We build cells that print large open lattices from plastic, and we want our own printing robot for them.
It is a six-axis industrial robot arm that travels on a floor track and carries an extruder fed with plastic pellets.

1. Volume: 200 a year.
2. Payload 90 kg at 3.1 m reach, from the turning axis to the wrist centre. The load's centre may lie 240 mm ahead of the tool face and 270 mm to its side.
3. Track: at least 7.5 m of travel at 1.5 m/s. What stands on the floor must fit a strip 12 m by 1.6 m.
4. Speeds: the three main axes at least 90°/s, the wrist axes at least 220°/s.
5. The arm works all round its base, with no dead sector.
6. Tool face to ISO 9409-1, pitch circle 125, so that our other tools fit.
7. The extruder melts at up to 240 °C. Pellets arrive in our 42 mm hose and air in a 24 mm hose. A fitter must be able to change a heater without cutting a wire.
8. The nozzle returns to a lattice node within 1 mm.
9. Supply is 400 V three-phase from a separate control cabinet beside the track. If power fails, every axis must hold.
10. Dry hall, two shifts, with dust and spilled pellets on the track. The track must stand 2 million swings of the loaded arm.
11. The site crane lifts 1.5 t.
12. Works cost aim: EUR 90,000 without the cabinet.
13. Maker: a machine builder with turning, milling, gear cutting, sheet metal, welding and paint. Foundries of every kind, forges, hardeners, moulders, extruders of profiles and the usual catalogue suppliers are within reach.

## Design

**What 90 kg at the end of the arm asks**

The load's centre lies 3.2 m from the shoulder when the arm is stretched, so it asks 90 × 9.81 × 3.2 = 2.8 kN m there. I estimate the link arm at 250 kg, the forearm at 160 and the wrist at 65. They add about 5.7 kN m, which makes 8.5 in all.

At the wrist the load's centre is 529 mm from A5 (455 ahead, 270 aside), or 467 N m. About A6 it is 238 N m. The moving mass on the track is about 1.6 t.

**Shoulder: balance the arm instead of buying torque**

A 24 N m motor through 267:1 gives about 5.1 kN m rated after losses. That doesn't hold 8.5. A counterweight that takes 6.1 kN m on a 0.5 m lever would weigh 1.2 t, more than the arm itself.

I use an oil cylinder with two nitrogen accumulators. Bore 55 and rod 32 leave 1,572 mm². At 225 bar that pulls 35.4 kN on a lever of 0.192 m, or 6.8 kN m. I count on 6.1, to allow for gas that has cooled or leaked, and 2.4 kN m remain at full reach. The worst pose elsewhere should leave about 4, an estimate still to be tested.

**Proportions and motors**

The shoulder stands 350 mm ahead of A1 and the links are 1,356 and 1,400 mm. With the link arm 5° above level, its lower limit, the wrist centre reaches 3,101 mm. A link arm of 1,350 would end 5 mm short of the 3.1 m.

The motors of A4 and A5 sit behind the elbow. At the wrist their 21 kg would load A3 with about 350 N m more. Two shafts, 83 mm off the forearm's axis, carry their drive forward past the A6 motor. They turn at up to 5,800 rpm. A carbon tube of 30 × 26 whirls at about 7,300. The same tube in steel would whirl near 4,000, and a steel tube of about 50, stiff enough, would foul the A6 motor, which the 30 mm tube clears by 5.

**Torque, axis by axis**

| Axis | Asked | Rated |
|---|---|---|
| A2 | 4.0 kN m after balancing | 5.1 |
| A3 | about 2.8 kN m | 3.7 |
| A4, A5 | 467 N m | 750 |
| A6 | 238 N m | 410 |

A1 carries no weight, only acceleration: 11 kN m peak on about 2,700 kg m² gives 4 rad/s². On the track 9.5 kN peak gives 1.6 t nearly 6 m/s². At the pinion's 48 mm radius that is 456 N m, inside the gearbox's 500.

Cycloidal reducers serve all six arm axes, and their main bearings are the joints' bearings. The motors of all seven axes have brakes that close without power. A1's reducer is hollow, and the harness rises through a 100 mm bore. To turn beyond a full circle, A1's stop block trails on a loose ring between two buffers.

**A track that lives with pellets**

A ball screw 9 m long and 63 mm thick would whirl near 95 rpm, which at a 40 mm lead is 0.06 m/s. A rack has no such limit. Each bed module is 214 teeth of module 3, or 2,017 mm, so the pitch runs on across every joint. Four modules would give 6.7 m of travel; five give 8.7.

Profile rails with ball carriages need long, exact seats and suffer from grit. I choose track rollers on ground, edge-hardened flat bars, with eccentric pins to set the play. A steel scraper with a rubber lip runs ahead of the rollers at each leg.

The rollers press about 106 mm outside the channel's web, so web and flanges are 22 thick, and the top flange 19 after milling. I estimate 42 kN on the worst roller and 320 MPa at the flange's root, against 345 for S355 of this thickness. That margin is too thin, so the beams are of S460, which yields at 440. The bed is welded, stress-relieved and then milled for its bars.

An overrun brings ½ × 1,600 × 1.89² = 2.9 kJ, and the drive adds 9.5 kN × 0.12 m = 1.1 kJ. The end buffers take 4.7.

**Castings, gears and sheet at 200 a year**

Carriage, base, column and link arm are hollow, with bosses on many sides. As weldments each would need many plates and much fitting, and at 200 a year permanent moulds would spread their cost over few pieces. They are cored sand castings in ductile iron. Forearm, neck and fork are sand-cast in A356, since their weight counts at the shoulder. Most machined faces carry 4 mm of stock.

The cost aim decides the spur gears: hobbed and hardened, with no flank grinding. They get 0.1 module of backlash a mesh to absorb distortion. The mitre gears in the wrist are bought ground. The hose covers, the connector hood and the hose bracket are laser-cut and folded.

**Cables and hoses**

An energy chain lies beside the bed. Its upper run would otherwise hang free over about 4.5 m, so two rollers carry it and keep the free spans to about 2.3 m. Its tow arm also carries the hose post.

The air line, the pellet hose and a 50 mm conduit for the tool's cables climb outside the arm. A sprung slide with 280 mm of stroke keeps the conduit taut over the wrist. No motor cable of the arm crosses the wrist.

**Extruder**

A 20 mm screw runs in a hardened barrel with three heated zones; lance and nozzle have a heater each. Pellets slide down a 45° throat. A plug bursts at 250 bar, when the screw pushes back with 314 mm² × 25 MPa = 7.9 kN on a 10 kN bearing. Each heater has its own plug on a junction box.

**Order of building and service**

Bed modules of about 0.4 t are levelled on jack screws, shimmed and bolted. Then come bars, racks, carriage and chain. The base and column go on with A1's reducer between them, then link arm, forearm and the bench-built wrist. The cylinder is pinned in before it is charged. A cartridge greases pinion and rack, and roller pins have nipples.

**Check against the brief**

- Payload: to be tested. The rated torques cover the static load, but A2's worst pose, 4.0 kN m against 5.1, is an estimate. Reach: met, at 3,101 mm.
- Travel and speed: met, 8.7 m and 1.89 m/s. Strip: met, 10.7 by 1.36 m.
- Axis speeds: met; the slowest are 101°/s (A2) and 258°/s (A5).
- All-round work: missed in part. A1 turns ±185°, but the hose post stands in its sweep, and the controller keeps the link arm off it when A1 is below −110°. Post and hose loop must be lowered until the link arm passes over them; the hose lengths have to be worked out anew. A trial over A1's whole turn must show that the loop runs free in the 140 mm or so between connector hood and link arm.
- Tool face: met, with eleven M10 threads on 125.
- Extruder: 240 °C is to be tested, with 1.6 kW in five heaters. Changing a heater: met, each has its own plug. Pellet hose: met, clipped into a 42 mm inlet. Air hose: met; a hose tail with a clamping sleeve brings it from 24 mm down to the valve's G1/8 port. Its nipple is ordered to the hose's bore.
- Return to a node: to be tested. Backlash gives 0.3 mm at the rack, and A1's spur gears add about 0.16 at the nozzle, those of A4 and A5 about 0.1 each; the play of the bought gearboxes and mitre gears comes on top and must be added up from their data sheets before release.
- Supply: met, with 400 V motors. Holding: to be tested; all seven axes have a brake. With a quarter added for the guessed weights, the main motors' brakes hold 1.25 × 8,500 / 267 = 40 N m, so that A2 stands even without gas in its cylinder. Those of the wrist motors, which drive A4 and A5 through 119:1, hold 1.25 × 467 / 119 = 5 N m.
- Dirt: scrapers fitted, to be tested. 2 million swings: to be tested. I estimate a 122 MPa range at the worst weld against 136 allowed; if all drives reverse at rated torque every time, life falls to about 640,000. The controller caps the reversing torques to keep the range below 136, which costs cycle time. Strain gauges at that weld will set the cap, since the range is only estimated.
- Crane: met if the arm, about 1.1 t, is lifted apart from its carriage.
- Cost: not costed; a priced parts list has to show whether the works cost stays within EUR 90,000. Rollers on flat bars, unground spur gears, sand castings and folded sheet serve it.

Four stops are weak. A1's has hardly any margin at full speed, reach and load, even with its drive cut: about 4.5 kJ against 4 in the buffer and 0.7 in the structure. A2's small buffers take 0.8 kJ, so the controller slows A2 to half speed before its limits. A3's are the same size. With forearm, wrist and load at about 460 kg m² and 1.87 rad/s, they must take ½ × 460 × 1.87² = 0.8 kJ, all they can, even with the drive cut. A5's measure only 30 × 10 mm against 50 × 32. By volume they take 0.8 × 9 / 80 = 0.09 kJ, but the load alone brings ½ × 90 × 0.529² × 4.5² = 0.26 kJ. All four need larger buffers for full speed: A1's for 4.5 kJ, A2's for 0.8 × 2² = 3.2 kJ, A3's for 0.8 kJ and A5's for 0.26 kJ and the fork's share, each plus the drive's push, with lugs worked out for the force. Whether A2's fit into the 80 mm or so between the shoulder hub and the column's drum must still be checked.

**Open points**

The model that follows still lacks the larger stops and the lower hose post.
- Release waits for both, for the sum of the gears' play, and for the strain gauges that set the cap on the reversing torques.

design.py (build123d, millimetres) builds the pieces and their assembly, and ends with product, the parts list, where each made piece names the folder of its shop programs. Its other words: bodies: what moves as one, the first standing still; joins: how the copies of a body hold; joints: a tree, each at 0 in the pose drawn; holds_by: the pair that keeps a setting, or hand, or load; flexible: thin and springy; stops: copies that meet at the end of a range; loops: pins that close a linkage; couples: gears, screws, belts and cables; followers: pushed along until they touch; springs: their two ends; cables: drawn only; order: each copy with the way it comes from, and how far; show: about six seconds of the product at work; stands: false if it is held, hung or bolted down; mounted: what a wall, door or bench holds; pushed: stays until it is moved on; yearly: how many are made in a year; spec: the ratings, loads, sizes and flows of such a product; aside: pushed off its place meanwhile; drives: what moves each axis; tools: tool points with their payload; unit: two parts of one bought reducer or screw; tolerances: datums, sizes and fits that matter, by piece. Part 1 of 8:

FILE: design.py
"""Six-axis arm, 90 kg at 3.1 m, on a rack-driven floor rail, carrying a pellet extruder."""

import functools
import math
from bisect import bisect
from collections import namedtuple
from itertools import accumulate

from build123d import *


WAYS = {"+X": (1, 0, 0), "-X": (-1, 0, 0), "+Y": (0, 1, 0), "-Y": (0, -1, 0), "+Z": (0, 0, 1), "-Z": (0, 0, -1)}


def on(x, y, z, way="+Z", spin=0):
    """A place whose own z points that way."""
    return Location(Plane((x, y, z), WAYS["+Z" if "X" in way else "+X"], WAYS[way])) * Rot(0, 0, spin)


def up(z, spin=0):
    return Pos(0, 0, z) * Rot(0, 0, spin)


def polar(r, angle):
    return r * math.cos(math.radians(angle)), r * math.sin(math.radians(angle))


def spaced(count, first=0):
    return [first + 360 * k / count for k in range(count)]


def pitched(length, pitch):
    """A row about the middle of that length, half a pitch from each end."""
    return [pitch * (k + 0.5) - length / 2 for k in range(round(length / pitch))]


def ring(place, circle, angles):
    return [place * Pos(*polar(circle / 2, a)) for a in angles]


def grid(place, xs, ys):
    return [place * Pos(x, y) for x in xs for y in ys]


def within(frames, places):
    return [frame * place for frame in frames for place in places]


def lifted(places, z):
    return [place * up(z) for place in places]


HERE, FLIP = Location(), Rot(180, 0, 0)
SIDES = [HERE, Rot(0, 0, 180)]

# ---- Axes
BASE_HEIGHT = 550
SHOULDER_X, SHOULDER_Z = 350, 675
LINK_LENGTH = 1356
ARM_LENGTH, ARM_DROP = 1400, 41
FLANGE_X = 215
A1, A2, A3, A4, A5, A6 = -30, -68, 97.5, -34, 100, 24
RANGES = {"A1": (-185, 185), "A2": (-140, -5), "A3": (-120, 155), "A4": (-350, 350), "A5": (-125, 125), "A6": (-350, 350)}

# Each link's frame: x forward or along the link, y to the robot's left.
CARRIAGE = up(BASE_HEIGHT)
BASE = CARRIAGE * Rot(0, 0, -90)
COLUMN = BASE * Rot(0, 0, A1)
LINK = COLUMN * Pos(SHOULDER_X, 0, SHOULDER_Z) * Rot(0, A2, 0)
ARM = LINK * Pos(LINK_LENGTH, 0, 0) * Rot(0, A3, 0)
CASE = ARM * Pos(ARM_LENGTH, 0, -ARM_DROP)
NECK = CASE * Rot(A4, 0, 0)
FORK = NECK * Rot(0, A5, 0)
TOOL = FORK * on(FLANGE_X, 0, 0, "+X", A6)

# ---- Fits and standard parts
STOCK = 4  # on cast faces that are machined
LEAD_IN = 0.5
PLAY, TIGHT, JOURNAL = 0.04, 0.03, 0.012  # on diameter: running, pressed, and k6 in a bearing
CORD, CORD_W, CORD_DEPTH = 2, 2.5, 1.6  # O-rings and their grooves
GASKET_T, GASKET_GAP = 1, 0.8  # free and squeezed
BONDED = {6: (6.7, 11, 1), 12: (12.7, 18, 1.5), 16: (16.7, 24, 1.5), 20: (20.7, 28, 1.5), 24: (24.7, 32, 2)}  # bonded seals: bore, outside, thickness
DRILL_POINT, JIG_POINT = 140, 118  # carbide and HSS
PITCH = {3: 0.5, 4: 0.7, 5: 0.8, 6: 1, 8: 1.25, 10: 1.5, 12: 1.75, 16: 2, 20: 2.5, 24: 3}
CLEAR = {3: 3.4, 4: 4.5, 5: 5.5, 6: 6.6, 8: 9, 10: 11, 12: 13.5, 16: 17.5, 20: 22, 24: 26}
CAP_HEAD = {3: (5.5, 2.5), 4: (7, 3), 5: (8.5, 4), 6: (10, 5), 8: (13, 6), 10: (16, 8), 12: (18, 10), 16: (24, 14)}  # ISO 4762: head, key
HEX_HEAD = {6: (10, 4), 8: (13, 5.3), 12: (18, 7.5), 16: (24, 10), 20: (30, 12.5), 24: (36, 15)}  # ISO 4017: across flats, height
KEYS = {14: (5, 5, 3, 12), **dict.fromkeys((20, 35, 50), (6, 6, 3.5, 14)), 32: (10, 8, 5, 32), 40: (12, 8, 5, 50)}  # DIN 6885, the thin hollow shafts take the small key: width, height, depth in the shaft, length
B6001, B6004, B6007, B6903 = (12, 28, 8), (20, 42, 12), (35, 62, 14), (17, 30, 7)  # bore, outside, width
HK2012, K35, AXK2035, LS2035 = (20, 26, 12), (35, 40, 13), (20, 35, 2), (20, 35, 2.75)
CAGE_ROOM = 0.045  # over the K35's outside; the A4 wheel's shrink fit takes 0.022 of it, and the rest is the needles' clearance
THRUST_STACK, SHIM_T = AXK2035[2] + 2 * LS2035[2], 0.5
CIRCLIPS = {20: (19, 1.2, 2.6, 4), 35: (33, 1.5, 3.9, 5.6)}  # DIN 471: groove, thickness, width, lug
BORE_CLIPS = {42: (44.5, 1.75, 4.1, 5.9), 62: (65, 2, 5.5, 7.3)}  # DIN 472, likewise
BACKLASH = 0.05  # modules off each spur tooth, so 0.2 a mesh in the wrist and 0.3 at A1 and E1: room for what hardening moves, in place of grinding the flanks
MITRE_BACKLASH = 0.01  # likewise, on the bought, ground mitres

# The second of two locators is a diamond pin, with its lands across the line between them. It takes up d x play / (2 x land) of their distance: 0.27, 0.09 and 0.07
DiamondPin = namedtuple("DiamondPin", "d shank head play land")
BASE_DIAMOND, PLATE_DIAMOND, FLANGE_DIAMOND = DiamondPin(20, 22, 23, 0.08, 3), DiamondPin(6, 8, 8, 0.03, 1), DiamondPin(10, 10, 10, 0.03, 2)

Plug = namedtuple("Plug", "nose nut body length")
M40, M23, M17 = Plug(36, 46, 38, 70), Plug(20, 26, 22, 42), Plug(15, 21, 18, 36)
Motor = namedtuple("Motor", "side length flange notch corner pilot circle screw shaft reach plugs")
MAIN_MOTOR = Motor(170, 255, 16, 55, 220, 130, 190, 12, 32, 58, (M40, M17))
WRIST_MOTOR = Motor(126, 226, 12, 42, 166, 110, 145, 8, 20, 36, (M23, M17))
DRAW_SEAT, DRAW_THREAD = 104, 28  # the M12 bolt that locks an input gear to its motor shaft, DIN 332 centre thread

# Cycloidal reducers, from the carrier's face back
Reducer = namedtuple("Reducer", "carrier body flange front back length bore pilot outer_circle outer_angles outer_screw inner_circle inner_angles inner_screw")
A1_GEAR = Reducer(380, 420, 485, 43, 123, 129, 136, 240, 452, spaced(20), 16, 300, spaced(18), 16)
A2_GEAR = Reducer(320, 360, 440, 15, 40, 120, 52, 224, 412, spaced(24, 7.5), 12, 252, spaced(18), 16)
A3_GEAR = Reducer(250, 280, 328, 20, 45, 100, 52, 150, 305, spaced(16, 11.25), 10, 210, [a + 12 * k - 36 for a in spaced(3) for k in range(7)], 12)
WRIST_GEAR = Reducer(170, 184, 240, 24, 42, 68, 52, 112, 218, spaced(12, 15), 10, 152, spaced(12), 8)
A6_GEAR = Reducer(140, 160, 205, 15, 33, 49, 22, 50, 180, spaced(12, 15), 6, 102, spaced(12, 15), 8)


def spigot(d):
    """A pilot's play and the gears' runout move the centres 0.26 at A1 and 0.16 in the wrist; the backlash allows 0.41 and 0.27."""
    return d - PLAY * (1 if d <= 100 else 3 if d < 200 else 5)


def case_ring(place, gear, depth):
    return ring(place * up(-depth), gear.outer_circle, gear.outer_angles)


def carrier_ring(place, gear, height):
    return ring(place * up(height), gear.inner_circle, gear.inner_angles)


def case_face(place, gear):
    """The mouth of the bore that takes a reducer's case."""
    return place * up(-gear.back)


def motor_holes(place, motor):
    return ring(place * FLIP, motor.circle, spaced(4, 45))


def motor_screws(places, motor):
    return [hole * up(motor.flange) for place in places for hole in motor_holes(place, motor)]


def motor_sockets(motor):
    """The mouths of the angled power and resolver sockets."""
    return [on((motor.side + plug.nut) / 2 + 4, s * (plug.nut / 2 + 4), 55 - motor.length) for s, plug in zip((-1, 1), motor.plugs)]


# ---- Rail
RACK_MODULE, RACK_TEETH, E1_TEETH, E1_RATIO = 3, 214, 32, 12
RACK_PITCH = math.pi * RACK_MODULE
RAIL_START, MODULE, MODULE_COUNT = -433 * RACK_PITCH, RACK_TEETH * RACK_PITCH, 5
MODULES = [Pos(RAIL_START + MODULE * (k + 0.5), 0, 0) for k in range(MODULE_COUNT)]
BEDS = within(MODULES, SIDES)
FLOOR_PLATES = [Pos(RAIL_START + MODULE * k, 0, 0) for k in range(MODULE_COUNT + 1)]
FLOOR_T, SLEEPER = 25, (160, 960, 25)
FOOT_X, FOOT_Y = 910, 410
FOOT_SHIM_T, JACK_Y, JACK_LENGTH = 3, 455, 40  # each foot is levelled on its jack screw, shimmed and bolted down
SLEEPER_Z = FLOOR_T + FOOT_SHIM_T
FEET = within(BEDS, grid(HERE, (-FOOT_X, FOOT_X), (FOOT_Y,)))
BEAM_H, BEAM_W, BEAM_Y, BED_GAP = 200, 100, 250, 20
BEAM_WALL = 22  # web and top flange carry the overhung guide bar in bending
BEAM_SKIM = 3  # milled off the welded bed for the guide bars' seats
BEAM_Z = SLEEPER_Z + SLEEPER[2] + BEAM_H / 2
CROSS_SIDE, CROSS_WALL = 140, 10
COLLAR_R, COLLAR_T = 70, 8
BAR_W, BAR_T, BAR_Y = 159, 24, 312  # ground from 160 x 25
BAR_Z = BEAM_Z + BEAM_H / 2 - BEAM_SKIM
# The bars bridge the beds' joints and meet in the middle of a milled seat; the racks bridge the bars' joints.
# Each bar has one dowel, near one end, and is swung about it until its other end is flush with the bar before it. Only the middle rack has a dowel;
# the others are set from it with a toothed gauge across each joint. A rack's eight bolts grip with 50 kN
BAR_SIDES = within(SIDES, [Pos(0, BAR_Y, BAR_Z)])
GUIDE_BARS = within(FLOOR_PLATES[1:-1], BAR_SIDES)
END_BARS = within([MODULES[0] * Pos(-MODULE / 4, 0, 0), MODULES[-1] * Pos(MODULE / 4, 0, 0)], BAR_SIDES)
BAR_BOLT_PITCH, RACK_BOLT_PITCH, RAIL_PIN = MODULE / 16, MODULE / 8, (10, 35)
RACK_W, RACK_T, RACK_Y, RACK_BOLT_Y, RACK_PIN_X = 45, 30, 235, 260, MODULE / 4
E1_Y = RACK_Y - RACK_MODULE * E1_TEETH / 2
# An overrun at full speed and drive brings 4 kJ: 120 of the buffer's stroke and 125 kN, which is 145 kN in each upper bolt and 140 MPa in the gussets
END_POST, END_MEMBER, END_BUFFER, END_BUFFER_Z = (40, 240, 440), (60, 180), (160, 160), 420
END_POST_Z, GUSSET_T, GUSSET_DEPTH = BEAM_Z - END_MEMBER[1] / 2, 20, 100
GUSSETS = [on(END_POST[0], y + GUSSET_T / 2, END_POST_Z, "-Y") for y in (-38, 38)]
RAIL_ENDS = [m * Pos(MODULE / 2 - END_POST[0], 0, 0) for m in (MODULES[0] * SIDES[1], MODULES[-1])]
POST_BOLT_YS, POST_BOLT_ZS = (-85, 85), (-55, 55)
END_POST_HOLES = grid(on(END_POST[0], 0, BEAM_Z, "+X"), POST_BOLT_ZS, POST_BOLT_YS)
TROUGH_Y, TROUGH_W, TROUGH_H, TROUGH_T = 660, 280, 70, 2
TROUGH_HOLES = grid(up(TROUGH_T), (-FOOT_X, FOOT_X), (-100, 100))

# ---- Energy chain, from the centre of its bend
CHAIN_PITCH, CHAIN_R, CHAIN_OUTSIDE, CHAIN_INSIDE = 91, 275, (260, 84), (226, 56)
CHAIN_UPPER, CHAIN_LOWER = 20 * CHAIN_PITCH, 32 * CHAIN_PITCH  # with an end buffer pressed home, the bend is still clear of the shelf, or 190 from the fixed end; the length follows from that travel
CHAIN_END_X = -471
CHAIN = Pos(CHAIN_END_X - CHAIN_UPPER, TROUGH_Y, FLOOR_T + TROUGH_T + CHAIN_OUTSIDE[1] / 2 + CHAIN_R + 0.3)
LANES = {"earth": (-105, 8), "data": (-93, 12), "main motors": (-69, 32), "wrist motors": (-39, 24), "conduit": (0, 50), "pellets": (50, 42), "air": (88, 24)}  # y, diameter
CHAIN_FOOT_L, CHAIN_FOOT_T, SHELF_T = 56, 8, 10  # the shelf forks round this bracket and ends with it; its underside is level with the chain's
CHAIN_FOOT = Pos(CHAIN_UPPER - CHAIN_FOOT_L / 2, 0, CHAIN_R - CHAIN_OUTSIDE[1] / 2 + SHELF_T)
SHELF = CHAIN * CHAIN_FOOT * up(-SHELF_T)
CHAIN_FOOT_HOLES = grid(HERE, (-15, 15), (-145, 145))
ANCHOR_T, ANCHOR_HOLES = 7.5, grid(HERE, (-25, 25), (0,))
ANCHOR_AT, TROUGH_WALLS = Pos(-385, 0, 44), within(SIDES, [on(0, TROUGH_W / 2, 0, "+Y")])
ANCHORS = within([ANCHOR_AT], TROUGH_WALLS)
# Two rollers carry the upper run, one over the fixed end and one a module further on. Their stands straddle the trough on its anchor holes, beyond the bend's travel
SUPPORT_ROLLER, SUPPORT_AXLE, SUPPORT_THREAD, SUPPORT_GAP = (90, 272), 20, 18, 8  # the shelf passes over with this gap, and the chain settles onto them
SUPPORT_Z = round(SHELF.position.Z - SUPPORT_GAP - SUPPORT_ROLLER[0] / 2 - FLOOR_T - ANCHOR_AT.position.Z)
STAND_T, STAND_DEPTH, STAND_END, STAND_WINDOW = 3, 110, 25, 70  # it ends so far beyond its holes; the lower run and the cables pass through the window
STAND_FEET, SUPPORT_HOLES = within(TROUGH_WALLS, ANCHOR_HOLES), within([up(SUPPORT_Z)], TROUGH_WALLS)

# ---- Carriage, from its top face
DECK_TOP, DECK_UNDER, CARRIAGE_END = -195, -220, 480
TOWER_FOOT = [(165, -445), (330, -445), (440, -330), (440, 330), (330, 445), (165, 445)]
TOWER_TOP = [(210, -410), (312, -410), (415, -305), (415, 305), (312, 410), (210, 410)]
OUTRIGGER = [(325, -78), (440, -105), (552, -168), (562, DECK_UNDER), (325, DECK_UNDER)]
LEG_X, LEG_IN, LEG_OUT, LEG_FOOT = 500, 396, 450, -388
ROLLER, SIDE_ROLLER = (40, 80, 32, 30), (30, 62, 29, 28)  # NUTR 40, NUTR 30: bore, outside, width over the side washers, width of the outer ring
BAR_MID = BAR_Z + BAR_T / 2 - BASE_HEIGHT
ROLLER_STEP = (BAR_T + ROLLER[1] + PLAY) / 2
KEEPER_T, PIN_THROW, PIN_STEP = 5, 0.5, 2  # turning the eccentric pins sets the rollers' play; the side pins also shift the carriage until the pinion has 0.3 of backlash
CARRIAGE_DRAINS = grid(up(DECK_TOP), (-140, 140), (-330, -110, 40, 320))
KEEPERS = within(SIDES, [on(x, LEG_OUT, BAR_MID, "+Y") for x in (-LEG_X, LEG_X)])
SKIRT_HOLES = within(SIDES, grid(on(0, 460, -240, "+Y"), (-150, -95, 95, 150), (0,)))
ROLLER_PINS = within(KEEPERS, grid(HERE, (0,), (-ROLLER_STEP, ROLLER_STEP)))
SIDE_PIN_Z, SIDE_PIN_GRIP = -232, 40
SIDE_PINS = within(SIDES, grid(up(SIDE_PIN_Z), (-392, 392), (BAR_Y + (BAR_W + SIDE_ROLLER[1] + PLAY) / 2,)))
E1_BOX = Pos(0, E1_Y, DECK_TOP)
E1_AXIS_Z, E1_REACH = 95, 310
E1_INPUT = on(0, -E1_REACH, E1_AXIS_Z, "+Y", 180)
E1_BOX_HOLES = grid(HERE, (-102, 102), (-65, 65))
E1_PINION = Pos(0, E1_Y, BAR_Z + BAR_T + 2)
E1_SHAFT, PINION_HUB, PINION_CAP = 40, (80, 54), (60, 8)  # the cap's M16 bolt clamps the hub to the shaft's shoulder
E1_TIP, E1_THREAD = E1_PINION.position.Z + 1 - BASE_HEIGHT - DECK_TOP, 36  # the shaft ends 1 inside the hub; DIN 332 centre thread
# A cartridge on the deck feeds a felt wheel, which greases the pinion and through it the rack
FELT_TEETH, FELT_BORE, GREASE_PORT = 24, 12, on(0, -16, -10, "-Y")
FELT_AXLE = Pos(RACK_MODULE * (E1_TEETH + FELT_TEETH) / 2, E1_Y, DECK_UNDER)
FELT_Z = E1_PINION.position.Z - BASE_HEIGHT - DECK_UNDER
LUBRICATOR, GREASE_ELBOW = (Pos(136, E1_Y, z) for z in (DECK_TOP - 2, DECK_UNDER))
# On each leg's outer end a scraper and its rubber lip clasp the three tracks of the guide bar
SCRAPER_X, SCRAPER_Y, SCRAPER_T, SCRAPER_GAP, WIPER_BITE = 564, 423, 3, 1, 0.3
SCRAPERS = within(SIDES, [on(s * SCRAPER_X, SCRAPER_Y, BAR_MID, way, 90 * s) for s, way in ((-1, "-X"), (1, "+X"))])
SCRAPER_HOLES = grid(HERE, (0,), (-18, 18))
TOW_T, POST_SIDE, POST_HEIGHT = 12, 40, 910
TOW_HOLES = grid(up(DECK_TOP), (-100, 100), (370, 430))
# The tow arm rises beside the trough and reaches over the support rollers; the hose post stands on its shelf
RISER, RISER_SECTION, RISER_WALL, RISER_LAND = Pos(0, 465, DECK_TOP + TOW_T), (120, 60), 5, 10
RISER_HEIGHT = SHELF.position.Z - BASE_HEIGHT - RISER.position.Z
POST = Pos(-200, 660, RISER.position.Z + RISER_HEIGHT + SHELF_T)
CLAMP_PAD, POST_PADS = (90, 30, 15), [on(-POST_SIDE / 2, 0, z, "-X") for z in (400, 730)]

# ---- Base
FOOT, FOOT_CORNER, FOOT_T = 830, 105, 28
BASE_LOW, BASE_HIGH, BASE_WALL = (350, 130, 210, 395), (245, 110, 100, 378), 18  # two corners of each eight-sided section
BASE_SHOULDER, BASE_CEILING, BASE_TOP = 175, 190, 225
FORK_WINDOW, WINDOW_WALL, WINDOW_ANGLE = [(60, 45), (250, 45), (220, -44), (27, -44)], Pos(301, 0, 128) * Rot(0, -35, 0), 28
BASE_BOLTS = ring(HERE, 920, [a + b for a in spaced(4, 45) for b in (-7.5, 7.5)])
BASE_PIN_ANGLE = 45
BASE_PINS = ring(HERE, 920, spaced(2, BASE_PIN_ANGLE))
BASE_CLAMP_HOLES = ring(up(FOOT_T + 1), 920, [a + b for a in spaced(4, 45) for b in (-12, 12)])
BASE_DRAINS = grid(up(FOOT_T + 1), (-385, 385), (-190, -150, 150, 190))
A1_SEAT = on(0, 0, BASE_TOP, "-Z")
TUBE_D, TUBE_BORE, TUBE_FOOT, TUBE_GROOVE, TUBE_TOP = 110, 100, 195, 200, 428
SUMP_Z, BASE_PLUG = BASE_TOP - 8, on(88, 0, BASE_CEILING, "-Z")
STOP_R, STOP_BLOCK, STOP_RING_T, STOP_PLAY, STOP_SWING = 290, (105, 40, 80), 12, 0.3, 12.8
STOP_RING_Z = BASE_TOP + 4 - STOP_RING_T - 2 * STOP_PLAY
PEDESTAL_W, PEDESTAL_Z, A1_BUFFER, A1_BUFFER_Z, SMALL_BUFFER = 264, STOP_RING_Z - 3, (75, 70), 268, (30, 10)
A1_BUFFERS = [Rot(0, 0, -s * STOP_SWING) * on(-365, s * (STOP_BLOCK[1] / 2 + A1_BUFFER[1]), A1_BUFFER_Z, way) for s, way in ((1, "-Y"), (-1, "+Y"))]
NOSE_ANGLES, NOSE_T, NOSE_KNOB = (324, 342, 0, 18, 36), 20, (55, 36)
TOWER_X, TOWER_Z, HOOD_T, PANEL_T = (-375, -290), 312, 4, 4
TOWER_W, BUTTRESS_W, EAR_ROOT, HOOD_W = 472, 400, 12, 484
HOOD_Z, HOOD_BACK_X, PANEL_SLOPE = 40, -402, 71.2
HOOD_SIDE = [(-446, TOWER_Z + HOOD_T), (-285, TOWER_Z + HOOD_T), (-285, 286), (-350, 286), (-372, HOOD_Z), (-535, HOOD_Z), (-446, 301)]
HOOD_HOLES = grid(up(TOWER_Z), (-355, -305), (-205, 205))
HOOD_BLANKS = [on(x, -HOOD_W / 2, 295, "-Y") for x in (-428, -340)]  # accessory threads, closed by sealed screws
HOOD_GLANDS = [on(x, -HOOD_W / 2, 120, "-Y") for x in (-465, -430)]
PANEL = Pos(-486, 0, 165) * Rot(0, -PANEL_SLOPE, 0)
MOTOR_SOCKET, DATA_SOCKET = (44, 140), (44, 80)  # bulkhead housings 24B and 6B: holes 32 x 130 and 32 x 70, cut-outs 35 wide
# The panel is the box's lid: it is wired on the bench and screwed over the frame's opening on a gasket. The earth stays on the welded frame
PANEL_SIZE, PANEL_RIM, PANEL_MIDDLE = (232, 440), 20, Pos(-12, 0)
PANEL_HOLES = grid(PANEL_MIDDLE, (-106, 106), (-210, -105, 0, 105, 210)) + grid(PANEL_MIDDLE, (0,), (-210, 210))
PANEL_LID = up(PANEL_T + GASKET_GAP)
MAIN_SOCKET_AT, MOTOR_SOCKET_AT, DATA_SOCKET_AT = (PANEL_LID * Pos(x, y, PANEL_T) for x, y in ((-78, 10), (-10, -60), (-10, 70)))
EARTH_AT = Pos(126, -120, PANEL_T)
HARNESS_Z, HARNESS_WAYS = 105, {"arm": (0, -22, 24), "data": (-22, 0, 12), "A1": (0, 22, 14), "A2": (22, 0, 14)}  # x and y in the cable tube, diameter
ENTRY, ENTRY_T, ENTRY_HOLES = on(HOOD_BACK_X, 0, HARNESS_Z, "+X"), 12, grid(HERE, (-38, 38), (-38, 38))

# ---- Column
DRUM_Z, DRUM_TOP, DRUM_BORE = BASE_TOP + A1_GEAR.back, 420, 404
A1_MODULE, A1_PINION_TEETH, A1_WHEEL_TEETH, A1_RATIO = 3, 20, 76, 67
A1_MOTOR = Rot(0, 0, 135) * on(A1_MODULE * (A1_PINION_TEETH + A1_WHEEL_TEETH) / 2, 0, DRUM_TOP, "-Z")
A2_FACE, A2_WALL, A2_RATIO = -5, 35, 267
A2_SEAT = on(SHOULDER_X, A2_FACE, SHOULDER_Z, "+Y")
A2_MOTOR = on(SHOULDER_X, A2_FACE + A2_WALL, SHOULDER_Z, "-Y", 180)
BOWL = [(0, 212, 238), (25, 222, 238), (110, 219, 208), (208, 200, 116)]  # y, radius about A2, front of its foot
BOWL_D, BOWL_RIM = 356, Plane((SHOULDER_X, 150, SHOULDER_Z), z_dir=(0.16, 1, 0.27))
BOWL_WINDOW_R = 40  # rounds the floor of the cable window into the bowl's wall
TAIL = [(-517, -168, -108, 522, 676, 4, 600), (-430, -166, -106, 495, 674, 4, 600), (-330, -156, -100, 435, 667, 4, 600), (-220, -144, -88, 384, 671, 4, 600),
        (-100, -108, -52, 380, 692, 4, 600), (30, -32, 26, 380, 728, 4, 600), (135, 4, 60, 385, 798, 4, 600), (215, 8, 62, 400, 835, 4, 600)]
HUMP = [(-175, -140, -70, 385, 424, 3), (-90, -160, -40, 380, 446, 3), (20, -175, -12, 375, 464, 3), (110, -165, 20, 375, 468, 3), (185, -125, 20, 380, 436, 3)]
PIVOT_X, PIVOT_Z, PIVOT_D, BALANCER_Y = -447, 606, 50, -230
PIVOT = on(PIVOT_X, BALANCER_Y + 38.2, PIVOT_Z, "-Y")
PIVOT_SHANK = 46  # passes freely through the eye's bush
TAIL_HOLES = [on(x, -161, 573, "-Y") for x in (-372, -352, -332)]
A2_STOP_R, A2_STOP = 250, (-99, -115)  # the lug's two faces, in degrees about A2
# Each takes 0.8 kJ: A3 at full speed and load, A2 at half speed. The controller slows A2 to that before its limits
BUFFER = (50, 32)
RDC = on(-355, -92, 585, "+Y")  # resolver converter box
RDC_BOX, RDC_WALL, RDC_FLOOR, RDC_BOARD, STANDOFF_H = (180, 130, 50), 10, 13, (150, 100, 1.6), 10
RDC_FEET = grid(HERE, (-50, 50), (0,))
RDC_POSTS = grid(HERE, (-68, 68), (-43, 43))
RDC_LID_HOLES = grid(up(RDC_BOX[2]), (-84, 84), (-59, 59))
RDC_GLANDS = grid(on(RDC_BOX[0] / 2, 0, 35, "+X"), (0,), (-36, 0, 36))
HOSE_BRACKET = on(-10, -246, 368, "-Y")
HOSE_BRACKET_T = 5
HOSE_BRACKET_CLAMP = on(0, 36, 95, "+Y")
CLAMP_HOLES, CLAMP_FOOT, CLAMP_RISE = grid(HERE, (-32, 32), (0,)), 8, 48
BUNDLE, TIE_D, TIE_PITCH = {"conduit": (0, 0), "pellets": (34, -44), "air": (46, -11)}, 4, 110  # outside the conduit, to its side
PAIR = {"pellets": (0, 0), "air": (0, 35)}  # likewise from the pellet hose, where the two run without the conduit
PROTECTOR_D, PROTECTOR_W = 68, 32
HOSE_D = {hose: LANES[hose][1] for hose in BUNDLE}
CLIP_BORE, CLIP_FOOT, CLIP_EAR, CLIP_BAND = 36.4, 2.5, 9.8, 2.8  # harness clips
CLIP_OUT, CLIP_RISE = CLIP_BORE / 2 + CLIP_EAR, CLIP_BORE / 2 + CLIP_BAND
COLUMN_CLIP = on(0, -110, 470, "+Z", -90)

# ---- Link arm
LINK_ROWS = [(-200, -372, -128, -212, 200, 3.5, 0), (20, -380, -128, -216, 198, 3.5, 0), (160, -390, -134, -206, 186, 3.4, 0), (310, -398, -148, -187, 162, 3.3, 0),
             (470, -402, -160, -163, 139, 3.2, 0), (630, -400, -167, -147, 126, 3.2, 0), (840, -388, -170, -136, 120, 3.2, 0), (1040, -366, -171, -137, 126, 3.4, 0),
             (1206, -342, -171, -153, 144, 4, 0), (1336, -325, -171, -165, 164, 5, 0), (1521, -320, -171, -165, 165, 5, 0)]
LINK_WALL, LINK_BLEND = 15, 8
LOWER_SCOOP = [(-260, -150), (-205, -168), (-92, -234), (-64, -272), (-16, -294), (4, -392), (14, -440), (-260, -440)]
UPPER_SCOOP = [(1566, -212), (1406, -240), (1281, -274), (1221, -322), (1191, -400), (1566, -400)]
LINK_HUB = on(0, A2_FACE, 0, "+Y")
HUB_FACE, HUB_FLANGE_T, HUB_D = A2_FACE - A2_GEAR.back, 35, 402
ROD_ARM, ROD_PIN_D, ROD_PIN_LENGTH, LUG_OUT = 198, 40, 108, -296
ROD_PIN = on(0, LUG_OUT, ROD_ARM, "-Y")
ROD_KEEPER_PIN, ROD_KEEPER_LUG = grid(HERE, (0,), (-10, 10)), grid(HERE, (0,), (-38, -60))
LIFTING_EYE = (170, 208)
BUFFER_Y = HUB_FACE - BUFFER[0] / 2 - 3
A2_BUFFERS = [Rot(0, -(face + end), 0) * on(A2_STOP_R, BUFFER_Y, 0, way) * up(-BUFFER[1] - 0.5) for face, end, way in zip(A2_STOP, RANGES["A2"][::-1], ("-Z", "+Z"))]
A3_FACE, A3_WALL, A3_RATIO, ELBOW_RECESS = -165, 32, 252, 250
LINK_TOP = on(LINK_LENGTH, A3_FACE, 0, "-Y")
LINK_TIE_HOLES = ring(LINK_TOP * up(66), 294, (-28, 28))
A3_STOP_R, A3_STOP = 215, (185, 161)  # the lug's two faces, in degrees about A3
LINK_CLAMPS = [on(260, -401, -25, "-Y"), on(1080, -368, -25, "-Y")]
LINK_CLIPS = [on(-20, -168, -8, "-Y"), on(1223, -240, -CLIP_OUT, "-Y")]

# ---- Counterbalance, along its rod from the rear pivot
ROD_REACH = (Pos(SHOULDER_X - PIVOT_X, 0, SHOULDER_Z - PIVOT_Z) * Rot(0, A2, 0) * Pos(0, 0, ROD_ARM)).position
BALANCER = COLUMN * Pos(PIVOT_X, BALANCER_Y, PIVOT_Z) * Rot(0, -math.degrees(math.atan2(ROD_REACH.Z, ROD_REACH.X)), 0) * on(0, 0, 0, "+X")
ROD_EYE = BALANCER * up(ROD_REACH.length)
EYE_D, EYE_W, EYE_FLAT, EYE_BUSH = 140, 76, 60, 60
BARREL_D, BARREL_BORE, BARREL_END = 70, 55, 392
BARREL_NOSE, NOSE_START, NOSE_GROOVE = 66, 382, 387
HEAD_D, HEAD_START, HEAD_END, HEAD_FLAT, PORT_S = 96, 356, 446, 43, 410
GUIDE_D, GUIDE_START, GUIDE_END, ROD_SEAL, SEAL_LIP = 44, 418, 434, (42, 7), 443
ROD_WIPER, HEAD_MOUTH = (42, 5, 7), HEAD_END + 6  # press-in wiper: seat, its depth, height over the lip
WIPER_SEAT = HEAD_MOUTH - ROD_WIPER[1]
ROD_D, ROD_LENGTH, ROD_NECK, ROD_THREAD = 32, 385, 72, 30
ROD_SOFT, ROD_CENTRE, ROD_CHROME = 10, 4, 0.02  # the land is induction-hardened to so far from its shoulders, and ground between 60 degree centres so deep
ROD_GROUND = ROD_D - PLAY - 2 * ROD_CHROME  # plated and polished it is 32 f7, Ra 0.2
ELBOW_SIDE, ELBOW_LENGTH, FLASK_OFFSET = 44, 90, 104
ELBOWS = within(SIDES, [Pos(HEAD_FLAT, 0, PORT_S)])
FLASK_PORT = on(FLASK_OFFSET - HEAD_FLAT, 0, -ELBOW_SIDE / 2, "-Z")
GAUGE_PORT = on(38, ELBOW_SIDE / 2, 0, "+Y")
FILL_PORT = Rot(0, 0, 30) * on(0, HEAD_D / 2, PORT_S, "+Y")
BELLOWS, BELLOWS_CUFF = up(HEAD_END - 10), 76

# ---- Forearm
ARM_BACK, ARM_END, ARM_WALL, ARM_MOUTH = -198, 967, 14, 201
ARM_ROWS = [(*row, -ARM_DROP) for row in [
    (ARM_BACK - STOCK, -92, 92, -210, 156, 7), (-120, -104, 100, -207, 158, 6), (0, -112, 104, -198, 164, 5), (140, -114, 106, -187, 142, 4), (260, -114, 110, -175, 117, 3),
    (450, -116, 114, -163, 92, 2.3), (650, -120, 120, -161, 81, 2), (850, -122, 122, -163, 81, 2), (ARM_END + STOCK, -122, 122, -163, 81, 2)]]
A3_SEAT = on(0, A3_FACE, 0, "-Y")
A3_MOTOR_Y = 110
A3_MOTOR = on(0, A3_MOTOR_Y, 0, "-Y")
SPUR_MODULE, PINION_TEETH, WHEEL_TEETH, WRIST_RATIO, A6_RATIO = 2, 18, 65, 33, 121
SHAFT_OFFSET = SPUR_MODULE * (PINION_TEETH + WHEEL_TEETH) / 2
REAR_MOTORS = [on(ARM_BACK, 0, z - ARM_DROP, "+X", -90) for z in (SHAFT_OFFSET, -SHAFT_OFFSET)]
A3_BUFFERS = [Rot(0, -(face + end), 0) * on(A3_STOP_R, -141, 0, way) * up(-BUFFER[1] - 0.5) for face, end, way in zip(A3_STOP, RANGES["A3"][::-1], ("-Z", "+Z"))]
PAD_Z = 178
ARM_PADS = grid(up(PAD_Z), (-170, 211), (-50, 50))
ARM_GROMMET, GROMMET_D = on(862, 119, -ARM_DROP, "+Y"), 80  # the hand hole at the A6 motor's plugs; its leads stay outside, away from the shafts
LEAD_DS, GROMMET_WAYS = (10, 6), (17, -14.5)  # power, resolver
LEAD_CLIP, LEAD_CLIP_BORE = on(680, 123, -23, "+Y"), 17
ARM_SCOOP, ARM_SCOOP_SLANT = [(110, 152), (250, 121), (400, 116), (620, 122)], 35  # x, distance from the A4 axis
ARM_CLIP = on(300, -72, PAD_Z, "-Z", -90)
ARM_CLAMP = on(860, 0, 88)
TRAY, TRAY_T, COVER_T = (-195, 580, 190), 4, 2  # from, to, width
COVER_TOP, COVER_SEAM = 300, 170
HOSE_COVER = [(-125, PAD_Z + 12), (COVER_SEAM, PAD_Z + 12), (COVER_SEAM, COVER_TOP), (30, COVER_TOP), (30, 290), (-125, 243)]
HOSE_COVER_HOLES = [on(x, s * (TRAY[2] / 2 + COVER_T), PAD_Z + 28, way) for s, way in ((-1, "-Y"), (1, "+Y")) for x in (-90, COVER_SEAM - 30, COVER_SEAM + 70, 550)]
# The conduit crosses under the tray, loops in through the cover's left wall and runs forward through the retractor, which keeps it taut with 50 to 220 N
TRAY_CLAMP, LOOP_R, CONDUIT_Z, LOOP_SLOT = on(470, 0, PAD_Z, "-Z", -90), 160, 250, (130, 62)  # slot: front end, height
RETRACTOR, RETRACTOR_RAIL, RETRACTOR_STROKE = up(PAD_Z + TRAY_T), (50, 575), 280
RETRACTOR_AXIS, RETRACTOR_RING = on(0, 0, CONDUIT_Z - PAD_Z - TRAY_T, "+X"), (76, 30)
RETRACTOR_HOLES = grid(FLIP, (60, 560), (0,))
SLIDER_X, SLIDER_LENGTH = 110, 70
SPRING_WIRE, SPRING_D, SPRING_COILS, SPRING_FREE = 4, 64, 20, 500
SPRING_START = SLIDER_X + RETRACTOR_RING[1] / 2
SPRING_FITTED = RETRACTOR_RAIL[1] - RETRACTOR_RING[1] - SPRING_START
CLINCH_HOLE, CLINCH_NUTS = 8.75, within([*lifted(HOSE_COVER_HOLES, -COVER_T), ARM_CLIP], [up(-TRAY_T) * FLIP])

# ---- Wrist, from its centre
WRIST_AXIS = on(0, 0, 0, "+X")
PLATE_BACK, PLATE_SEAT, CASE_BACK, CASE_WALL, CASE_FRONT = -438, ARM_END - ARM_LENGTH, -408, -324, -272
A4_FACE = CASE_FRONT + WRIST_GEAR.back
A4_SEAT = WRIST_AXIS * up(A4_FACE)
A4_WHEEL_AT, A5_WHEEL_AT, WHEEL_W = -344, -366, 16
A4_LINE, A5_LINE = Pos(SHAFT_OFFSET, 0, 0) * Rot(0, 0, 180 / PINION_TEETH), Pos(-SHAFT_OFFSET, 0, 0)
LINES = [A4_LINE, A5_LINE]
SHORT_ANGLES = WRIST_GEAR.outer_angles[1::3]
LONG_ANGLES = [a for a in WRIST_GEAR.outer_angles if a not in SHORT_ANGLES]
PLATE_SCREWS = ring(on(0, 0, PLATE_SEAT, "-Z"), 222, SHORT_ANGLES)
A6_MOTOR = WRIST_AXIS * up(PLATE_BACK, -90)
PLATE_PIN_ANGLE = 90
PLATE_PINS = ring(up(CASE_BACK), WRIST_GEAR.outer_circle, spaced(2, PLATE_PIN_ANGLE))
CASE_BORE, PINION_ROOM, WAVE_H = 180, 46, 1.5
SHAFT_D, SLEEVE_D, SLEEVE_LENGTH = 20, 32, 45
CARBON_D, CARBON_BORE, STUB_END, STUB_BOND = 30, 26, 40, 40  # the connecting shafts whirl at 7,300 rpm and run at 5,800
PINION_END = -474
SHAFT_START = ARM_BACK - ARM_LENGTH + WRIST_MOTOR.reach + 2
SHAFT_LENGTH = PINION_END - 2 - SHAFT_START
CORE_START = PLATE_BACK + WRIST_MOTOR.reach + 2
TUBE_OD, TUBE_ID, TUBE_START, TUBE_BEARING = 35, 22, A5_WHEEL_AT - 5, -130
Mitre = namedtuple("Mitre", "teeth face bore hub back tight")
MITRE_MODULE, MITRE_SEAT = 3, 14  # the seat's key stays inside the lip of a 20 seal
TUBE_MITRE, A5_MITRE, A6_MITRE = Mitre(24, 12, TUBE_OD, 50, 73, 0), Mitre(24, 12, SHAFT_D, 40, 45, JOURNAL), Mitre(16, 10, MITRE_SEAT, 31, 35, 0)
# Each mitre gear stands on a shoulder, with a shim that is chosen to set its mesh
MITRE_SHOULDER, MITRE_END = -A6_MITRE.back - SHIM_T, -20
MITRE_KEY = (MITRE_END - A6_MITRE.back) / 2
TUBE_END = MITRE_SHOULDER - THRUST_STACK
TUBE_STEP, CUP_SEAT = TUBE_BEARING - 1, HK2012[1] - JOURNAL  # the tube is h5 up to the step, where the cage passes and runs; the HK2012's seat stays within N6 under the mitre
THRUST_STACKS = (TUBE_END, TUBE_START - THRUST_STACK)
NECK_WASHER = (18, 3)  # brings a 12.9 screw's 31 kN down to 160 MPa on the casting
NECK_ROWS = [(-214, -63, 63, -63, 63, 2, 0), (-170, -56, 56, -55, 55, 2.2, 0), (-120, -51, 51, -50, 50, 2.5, 0), (-70, -50, 50, -48, 48, 2.8, 0), (-20, -50, 50, -48, 48, 3, 0)]
NECK_FOOT_T, NECK_ROOT = 23, 128  # the A4 flange is milled on both sides, its screws' side down to the root
NECK_CORE = 66  # passes the tube's bearing, and leaves a wall that feeds its seat
SIDE_CUTTER, LUG_GAP = (125, 8, 25), 11.5  # diameter, width, arbor; degrees that the arbor stays to either side of the gauge's lug
NECK_FLANGE_T, HEAD_R, HEAD_SIDE, A5_FACE = 20, 66, -54, 52
HEAD_SEAL, SHAFT_SEAL = on(0, HEAD_SIDE, 0, "-Y"), (35, 7)
A5_SEAT = on(0, A5_FACE, 0, "-Y")
HEAD_SCREWS = ring(A5_SEAT * up(NECK_FLANGE_T), WRIST_GEAR.inner_circle, [a for a in WRIST_GEAR.inner_angles if abs(a - 180) > 45])
CHEEK_IN, CHEEK_OUT, BELT_FLOOR = 57, -118, -93
OVAL, BIG_CHEEK = ((-4, 88), (96, 63)), ((0, 120), (62, 95))
OVAL_SCREWS = [on(x, CHEEK_OUT, s * z, "-Y") for x, z in ((-68, 38), (0, 75), (75, 57), (136, 30)) for s in (-1, 1)]
BELT_LENGTH, BELT_PITCH, BELT_W, BELT_BACK = 385, 5, 15, 1.7  # HTD 385-5M-15
PULLEY_TEETH, PULLEY_D, PULLEY_W = 34, 52.97, 16
GROOVE_DEPTH, GROOVE_R, GROOVE_TIP_R = 2.2, 1.6, 0.6  # HTD 5M
CROSS_X = (BELT_LENGTH - PULLEY_TEETH * BELT_PITCH) / 2
CROSS_SPIN = 180 / A6_MITRE.teeth - A5
CROSS_SHAFTS = [on(x, 0, 0, "+Y", CROSS_SPIN) for x in (0, CROSS_X)]
CROSS_BEARINGS, PULLEY_AT, PULLEY_RIM = (-73, -88), -112, (59, 2)
IDLER_TEETH, IDLER_D, IDLER_BEARINGS = 26, 40.24, (4, 4 + B6903[2])  # it runs inside the belt, which is never bent backward
IDLER_THROW, IDLER_H = 3.5, 21  # drawn backed off; half a turn takes up 1 mm of belt
IDLER = on(CROSS_X / 2, BELT_FLOOR, (PULLEY_D - IDLER_D) / 2, "-Y", 90)
IDLER_BOLT = IDLER * Pos(IDLER_THROW, 0, 0)
FORK_SEAL = on(CROSS_X, CROSS_BEARINGS[0] + B6004[2], 0, "-Y")
FORK_CLIPS = [on(x, CROSS_BEARINGS[1] - 0.05, 0, "-Y") for x in (0, CROSS_X)]
NECK_CLIP = on(TUBE_BEARING - 0.05, 0, 0, "-X")
BELT = on(CROSS_X / 2, PULLEY_AT + 0.5, 0, "+Y")
A5_INPUT = on(0, 0, 0, "-Y", 180 / A5_MITRE.teeth)
ANVIL_WAY = 40  # through the A5 reducer's cap, to back the input shaft while its mitre goes on
A6_INPUT = on(CROSS_X, 0, 0, "-X", 180 / A6_MITRE.teeth - CROSS_SPIN)
FLANGE_T = 22
A6_SEAT = on(FLANGE_X - FLANGE_T, 0, 0, "+X")
A5_BUFFERS = [Rot(0, -end, 0) * on(-112, 0, z, way) for end, z, way in zip(RANGES["A5"], (61, -61), ("-Z", "+Z"))]

ROUND_COVER = A5_SEAT * up(-WRIST_GEAR.back) * FLIP
ROUND_COVER_H, ROUND_COVER_GRIP = 64, 20
COVER_WASHER = (24, 4)  # brings a 12.9 screw's 49 kN down to 150 MPa on the casting
FLANGE_D, FLANGE_CIRCLE, FLANGE_BORE = 160, 125, 80  # ISO 9409-1-125, with eleven M10 threads

# ---- Extruder, from the tool flange
SPACER_H, TOOL_PLATE_T, EXTRUDER_X = 45, 12, 255
EXTRUDER = TOOL * Pos(EXTRUDER_X, 0, 0)
PLATE_UNDER = SPACER_H + TOOL_PLATE_T
TOOL_SCREWS = ring(up(PLATE_UNDER), FLANGE_CIRCLE, spaced(6, 30))
FEED_SIDE, FEED_TOP, AUGER_D = 80, -46, 20
AUGER_ZONES = [(12, 0), (12, 180), (17.2, 380), (17.2, 540)]  # root diameter, z: feed, 2.5 to 1 compression, metering
FEED_SLOPE, FEED_THROAT, FEED_SOCKET = 45, 80, 10  # pellets slide from 30 degrees on
FEED_PORT = up(26) * Rot(FEED_SLOPE - 180, 0, 0) * up(FEED_THROAT)
FEED_PIPE, FEED_BEND, FEED_RUN, FEED_RISE = (32, 2), 80, 60, 42
FEED_TANGENT = FEED_BEND * math.tan(math.radians(FEED_SLOPE / 2))
FEED_END = up(FEED_RUN + FEED_TANGENT) * Rot(-FEED_SLOPE, 0, 0) * up(FEED_TANGENT + FEED_RISE)
RECEIVER, RECEIVER_INLET, INLET_RUN, INLET_BEND = FEED_PORT * up(-FEED_SOCKET) * FEED_END, on(0, 0, 68, "-Y"), 210, 55
FEED_FACE = FEED_PORT.position.Y - FEED_PORT.position.Z
FEED_SECTION = [(-FEED_SIDE / 2, FEED_TOP), (FEED_FACE + FEED_TOP, FEED_TOP), (74, 74 - FEED_FACE), (FEED_SIDE / 2 + 2, SPACER_H), (-FEED_SIDE / 2, SPACER_H)]
DRIVE_CIRCLE, DRIVE_LENGTH = 90, 300
MELT_D, MELT_END, MELT_FLANGE = 42, 570, (84, 14)
MELT_SCREWS = ring(HERE, 66, spaced(4, 45))
DRIVE_SCREWS = ring(on(0, 0, FEED_TOP, "-Z"), DRIVE_CIRCLE, spaced(4, 45))
LANCE_BODY, LANCE_D, LANCE_BORE, LANCE_END, LANCE_THREAD = 30, 24, 8, 705, 18
NOZZLE_D, NOZZLE_TIP = 40, 780
HEATERS, HEATER_W, NOZZLE_HEATER, NOZZLE_HEATER_W = (193, 293, 465), 60, LANCE_END + 10, 20
LANCE_HEATER, LANCE_HEATER_W = MELT_END + 20, 110
WOOL_RINGS, WOOL_D, WOOL_W = (160, 260, 360, 386), 106, 26
JACKETS = (186, 286)
VALVE = Pos(115, 10, PLATE_UNDER)
VALVE_HOLES = within(SIDES, [Pos(18, 40)])
TOOL_CLAMP = on(165, 175, SPACER_H, "-Z", -90)
TOOL_EARTH = on(120, 105, SPACER_H, "-Z", -90)
INLET_MOUTH, INLET_CUFF = RECEIVER * RECEIVER_INLET * on(-INLET_BEND, 0, INLET_RUN + INLET_BEND, "-X"), 45  # a clip draws this slit cuff tight on the hose
DRIVE_SOCKETS = grid(up(DRIVE_LENGTH - M23.length), (0,), (14, -14))  # power, resolver
# The melt runs at 30 to 55 bar. At 250 the plug beside the auger's tip bursts, with 7.9 kN on the drive's 10 kN thrust bearing
RUPTURE_PORT, RUPTURE_LENGTH = on(-MELT_D / 2, 0, AUGER_ZONES[-1][1] - 2, "-X"), 42
# The conduit's trunk cable and the leads of the five heaters, the rupture plug and the valve all plug into one box
TOOL_BOX, TOOL_BOX_SIZE, SOCKET_H = on(172, -15, SPACER_H, "-Z", -90), (100, 60, 56), 8
TOOL_BOX_HOLES = grid(FLIP, (-35, 35), (0,))
TRUNK_SOCKET = on(TOOL_BOX_SIZE[0] / 2 + SOCKET_H, 0, 31, "+X")
LEAD_SOCKETS = grid(up(TOOL_BOX_SIZE[2] + SOCKET_H), (36, 12, -12, -36), (14, -14))[:7]
TOOL_CLIP = on(199, 128, SPACER_H, "-Z", -90)

# ---- Plugs, in their links' frames
# The single plugs of forearm and fork are turned up to fill and down to drain
ARM_PLUG = on(ARM_BACK, -62, -ARM_DROP, "-X")
FORK_PLUG = Pos(104, -30, 46) * Rot(0, -42, 0)
CASE_PLUG = on(-122, 0, -385, "-X")
COLUMN_PLUGS = [on(-170, -20, DRUM_TOP), on(SHOULDER_X, A2_FACE + A2_WALL, SHOULDER_Z + 100, "+Y")]
LINK_PLUGS = [on(x, -156, -70, "-Y") for x in (-125, -60)]
COVER_PLUGS = grid(up(ROUND_COVER_H - 2), (-55, 55), (0,))
# Ways for a straight driver: to the screws of the first and third A6 mitre, and to each head screw as the fork is swung over it
NECK_ACCESS = on(HEAD_R - 1, 0, 0, "+X")
MITRE_ACCESS = on(CROSS_X, A5_FACE + WRIST_GEAR.front, 0, "+Y")
HEAD_ACCESS = ring(on(0, BELT_FLOOR, 0, "-Y"), WRIST_GEAR.inner_circle, (-27, 27))

# ---- Mastering: a probe pushes each cartridge's feeler onto the next link, where it drops into a notch at a known joint value
MASTERING = {"A1": -20, "A2": -90, "A3": 10}  # the wrist axes at 0, E1 over the second bed joint
FEELER, NOTCH_D, NOTCH_PIN = 34, 6, (10, 60)
NOTCH = up(-FEELER - 1)
E1_GAUGE = Pos(0, BAR_Y, DECK_TOP - 2)
RAIL_NOTCH = FLOOR_PLATES[2] * CARRIAGE * E1_GAUGE * NOTCH
EAR_ANGLE, EAR_SCREWS, EAR_GAUGE = 207, (-9, 9), on(260, 0, 0, "-Z")
GAUGE_EAR = A1_SEAT * up(-A1_GEAR.front, EAR_ANGLE)
BASE_NOTCH = Rot(0, 0, MASTERING["A1"]) * GAUGE_EAR * EAR_GAUGE * NOTCH
A2_GAUGE_ANGLE, A2_GAUGE = 42.5, on(268, -12, 0, "+Y")
COLUMN_EAR = Pos(SHOULDER_X, 0, SHOULDER_Z) * Rot(0, MASTERING["A2"] - A2_GAUGE_ANGLE, 0)
COLUMN_GAUGE, LINK_NOTCH = COLUMN_EAR * A2_GAUGE, Rot(0, -A2_GAUGE_ANGLE, 0) * A2_GAUGE * NOTCH
A3_GAUGE = on(182, -198, 0, "-Y")
LINK_GAUGE, ARM_NOTCH = Pos(LINK_LENGTH, 0, 0) * A3_GAUGE, Rot(0, -MASTERING["A3"], 0) * A3_GAUGE * NOTCH
NECK_GAUGE = on(A4_FACE + NECK_FOOT_T, WRIST_GEAR.outer_circle / 2, 0, "+X")
CASE_PIN = Pos(0, -WRIST_GEAR.outer_circle / 2)
FORK_GAUGES = [on(-44, HEAD_SIDE - FEELER - 1, 0, "-Y"), on(FLANGE_X - FLANGE_T / 2, FLANGE_D / 2 + FEELER + 1, 0, "+Y")]
PROBE_PLUG = Pos(FORK_GAUGES[0].position.X, 0, 24)
BRIDGE_T, BRIDGE_FOOT, BRIDGE_HOLES = 10, Pos(-56, 0), grid(HERE, (0,), (-11, 11))
BRIDGE_PAD = FORK_GAUGES[1] * BRIDGE_FOOT * up(-BRIDGE_T)


# ---- Sculpted bodies

def cross_section(x, y0, y1, z0, z1, n, mid, slope, side):
    """The outline across X at x: y0 to y1 wide at height mid, z0 to z1 high. n: 2 an ellipse, 3 full, 6 nearly square; (above, below) if they differ. Both halves lean in from mid by slope, the draft."""
    y, half, edges = (y0 + y1) / 2, (y1 - y0) / 2, []
    for high, power in zip((z1 - mid, z0 - mid), n if isinstance(n, tuple) else (n, n)):
        if abs(high) < 1e-6:
            edges.append(Edge.make_line((x, y1, mid), (x, y0, mid)))
            continue
        lean = min(slope * abs(high), 0.6 * half)
        turns = [k * math.pi / 400 for k in range(401)]
        rise = [abs(math.sin(t)) ** (2 / power) if 0 < k < 400 else 0 for k, t in enumerate(turns)]
        fine = [Vector(x, y + (half - lean * r) * math.copysign(abs(math.cos(t)) ** (2 / power), math.cos(t)), mid + high * r) for t, r in zip(turns, rise)]
        run = [0, *accumulate((b - a).length for a, b in zip(fine, fine[1:]))]
        spots = [(bisect(run, s := run[-1] * k / 12) - 1, s) for k in range(1, 12)]
        points = [fine[0], *(fine[i] + (fine[i + 1] - fine[i]) * ((s - run[i]) / (run[i + 1] - run[i])) for i, s in spots), fine[-1]]
        ways = [Vector(0, -lean, way * high).normalized() * (run[-1] / 12) for way in (1, -1)]
        edges.append(Edge.make_spline(points, ways, parameters=list(range(13)), scale=False))
    return Wire([edges[side < 0], Edge.make_line((x, y0, mid), (x, y1, mid))] if side else edges)


def rounded(s, depth, how):
    """Rows that close the end s over depth: a "dome", a barrel about "y" or "z" (which narrows at its tip, for draft), or "flat" with an edge of that radius."""
    x, y0, y1, z0, z1, n, mid = s
    y, out = (y0 + y1) / 2, []
    for f in (0.12, 0.2, 0.3, 0.4, 0.5, 0.6, 0.7, 0.8, 0.87, 0.93, 0.97, 0.99, 1):
        fy, fz = {"dome": (f, f), "y": (1, f), "z": (f, 1 - (1 - f) ** 4 * 1.3), "flat": (1, 1)}[how]
        edge = abs(depth) * (1 - f) * (how == "flat")
        out.append((x + depth * (1 - math.sqrt(1 - f * f)), y + (y0 - y) * fy + edge, y + (y1 - y) * fy - edge, mid + (z0 - mid) * fz + edge, mid + (z1 - mid) * fz - edge, n, mid))
    return out


def even(rows):
    """Rows at even steps, on curves that pass through the given ones and never overshoot them: a loft through uneven sections bulges."""
    flat = [(*r[:5], *(r[5] if isinstance(r[5], tuple) else (r[5], r[5])), r[6]) for r in rows]
    steps = [math.hypot(b[0] - a[0], max(abs(v - u) for u, v in zip(a[1:5], b[1:5]))) for a, b in zip(flat, flat[1:])]
    rates = [[(v - u) / h for u, v in zip(a, b)] for a, b, h in zip(flat, flat[1:], steps)]
    slopes = [rates[0], *([2 * p * q / (p + q) if p * q > 0 else 0 for p, q in zip(a, b)] for a, b in zip(rates, rates[1:])), rates[-1]]
    out, count = [], min(max(round(sum(steps) / 15), 20), 40)
    for i in range(count):
        s, k = i * sum(steps) / (count - 1), 0
        while k < len(steps) - 1 and s > steps[k]:
            s, k = s - steps[k], k + 1
        t, h = s / steps[k], steps[k]
        r = [(1 + 2 * t) * (1 - t) ** 2 * a + t * (1 - t) ** 2 * h * p + t * t * (3 - 2 * t) * b + t * t * (t - 1) * h * q for a, b, p, q in zip(flat[k], flat[k + 1], slopes[k], slopes[k + 1])]
        out.append((*r[:5], (r[5], r[6]), r[7]))
    return out


def laid(rows, wall, start, end, past):
    rows = [(*r[:5], r[5] if len(r) > 5 else 2.5, r[6] if len(r) > 6 else (r[3] + r[4]) / 2) for r in rows]
    if wall:
        slope = lambda k, i: (rows[min(k + 1, len(rows) - 1)][i] - rows[max(k - 1, 0)][i]) / (rows[min(k + 1, len(rows) - 1)][0] - rows[max(k - 1, 0)][0])
        rows = [(r[0], *(r[i] + wall * math.hypot(1, slope(k, i)) * (1 if i % 2 else -1) for i in range(1, 5)), *r[5:]) for k, r in enumerate(rows)]
    for way, how in ((1, start), (-1, end)):
        first, rest = (rows[0], rows[1:]) if way > 0 else (rows[-1], rows[-2::-1])
        first = (first[0] + way * (wall if how else -past * bool(wall)), *first[1:])
        rows = ((rounded(first, way * max(how[0] - wall, 1), how[1]) if how else [first]) + rest)[::way]
    return even(rows)
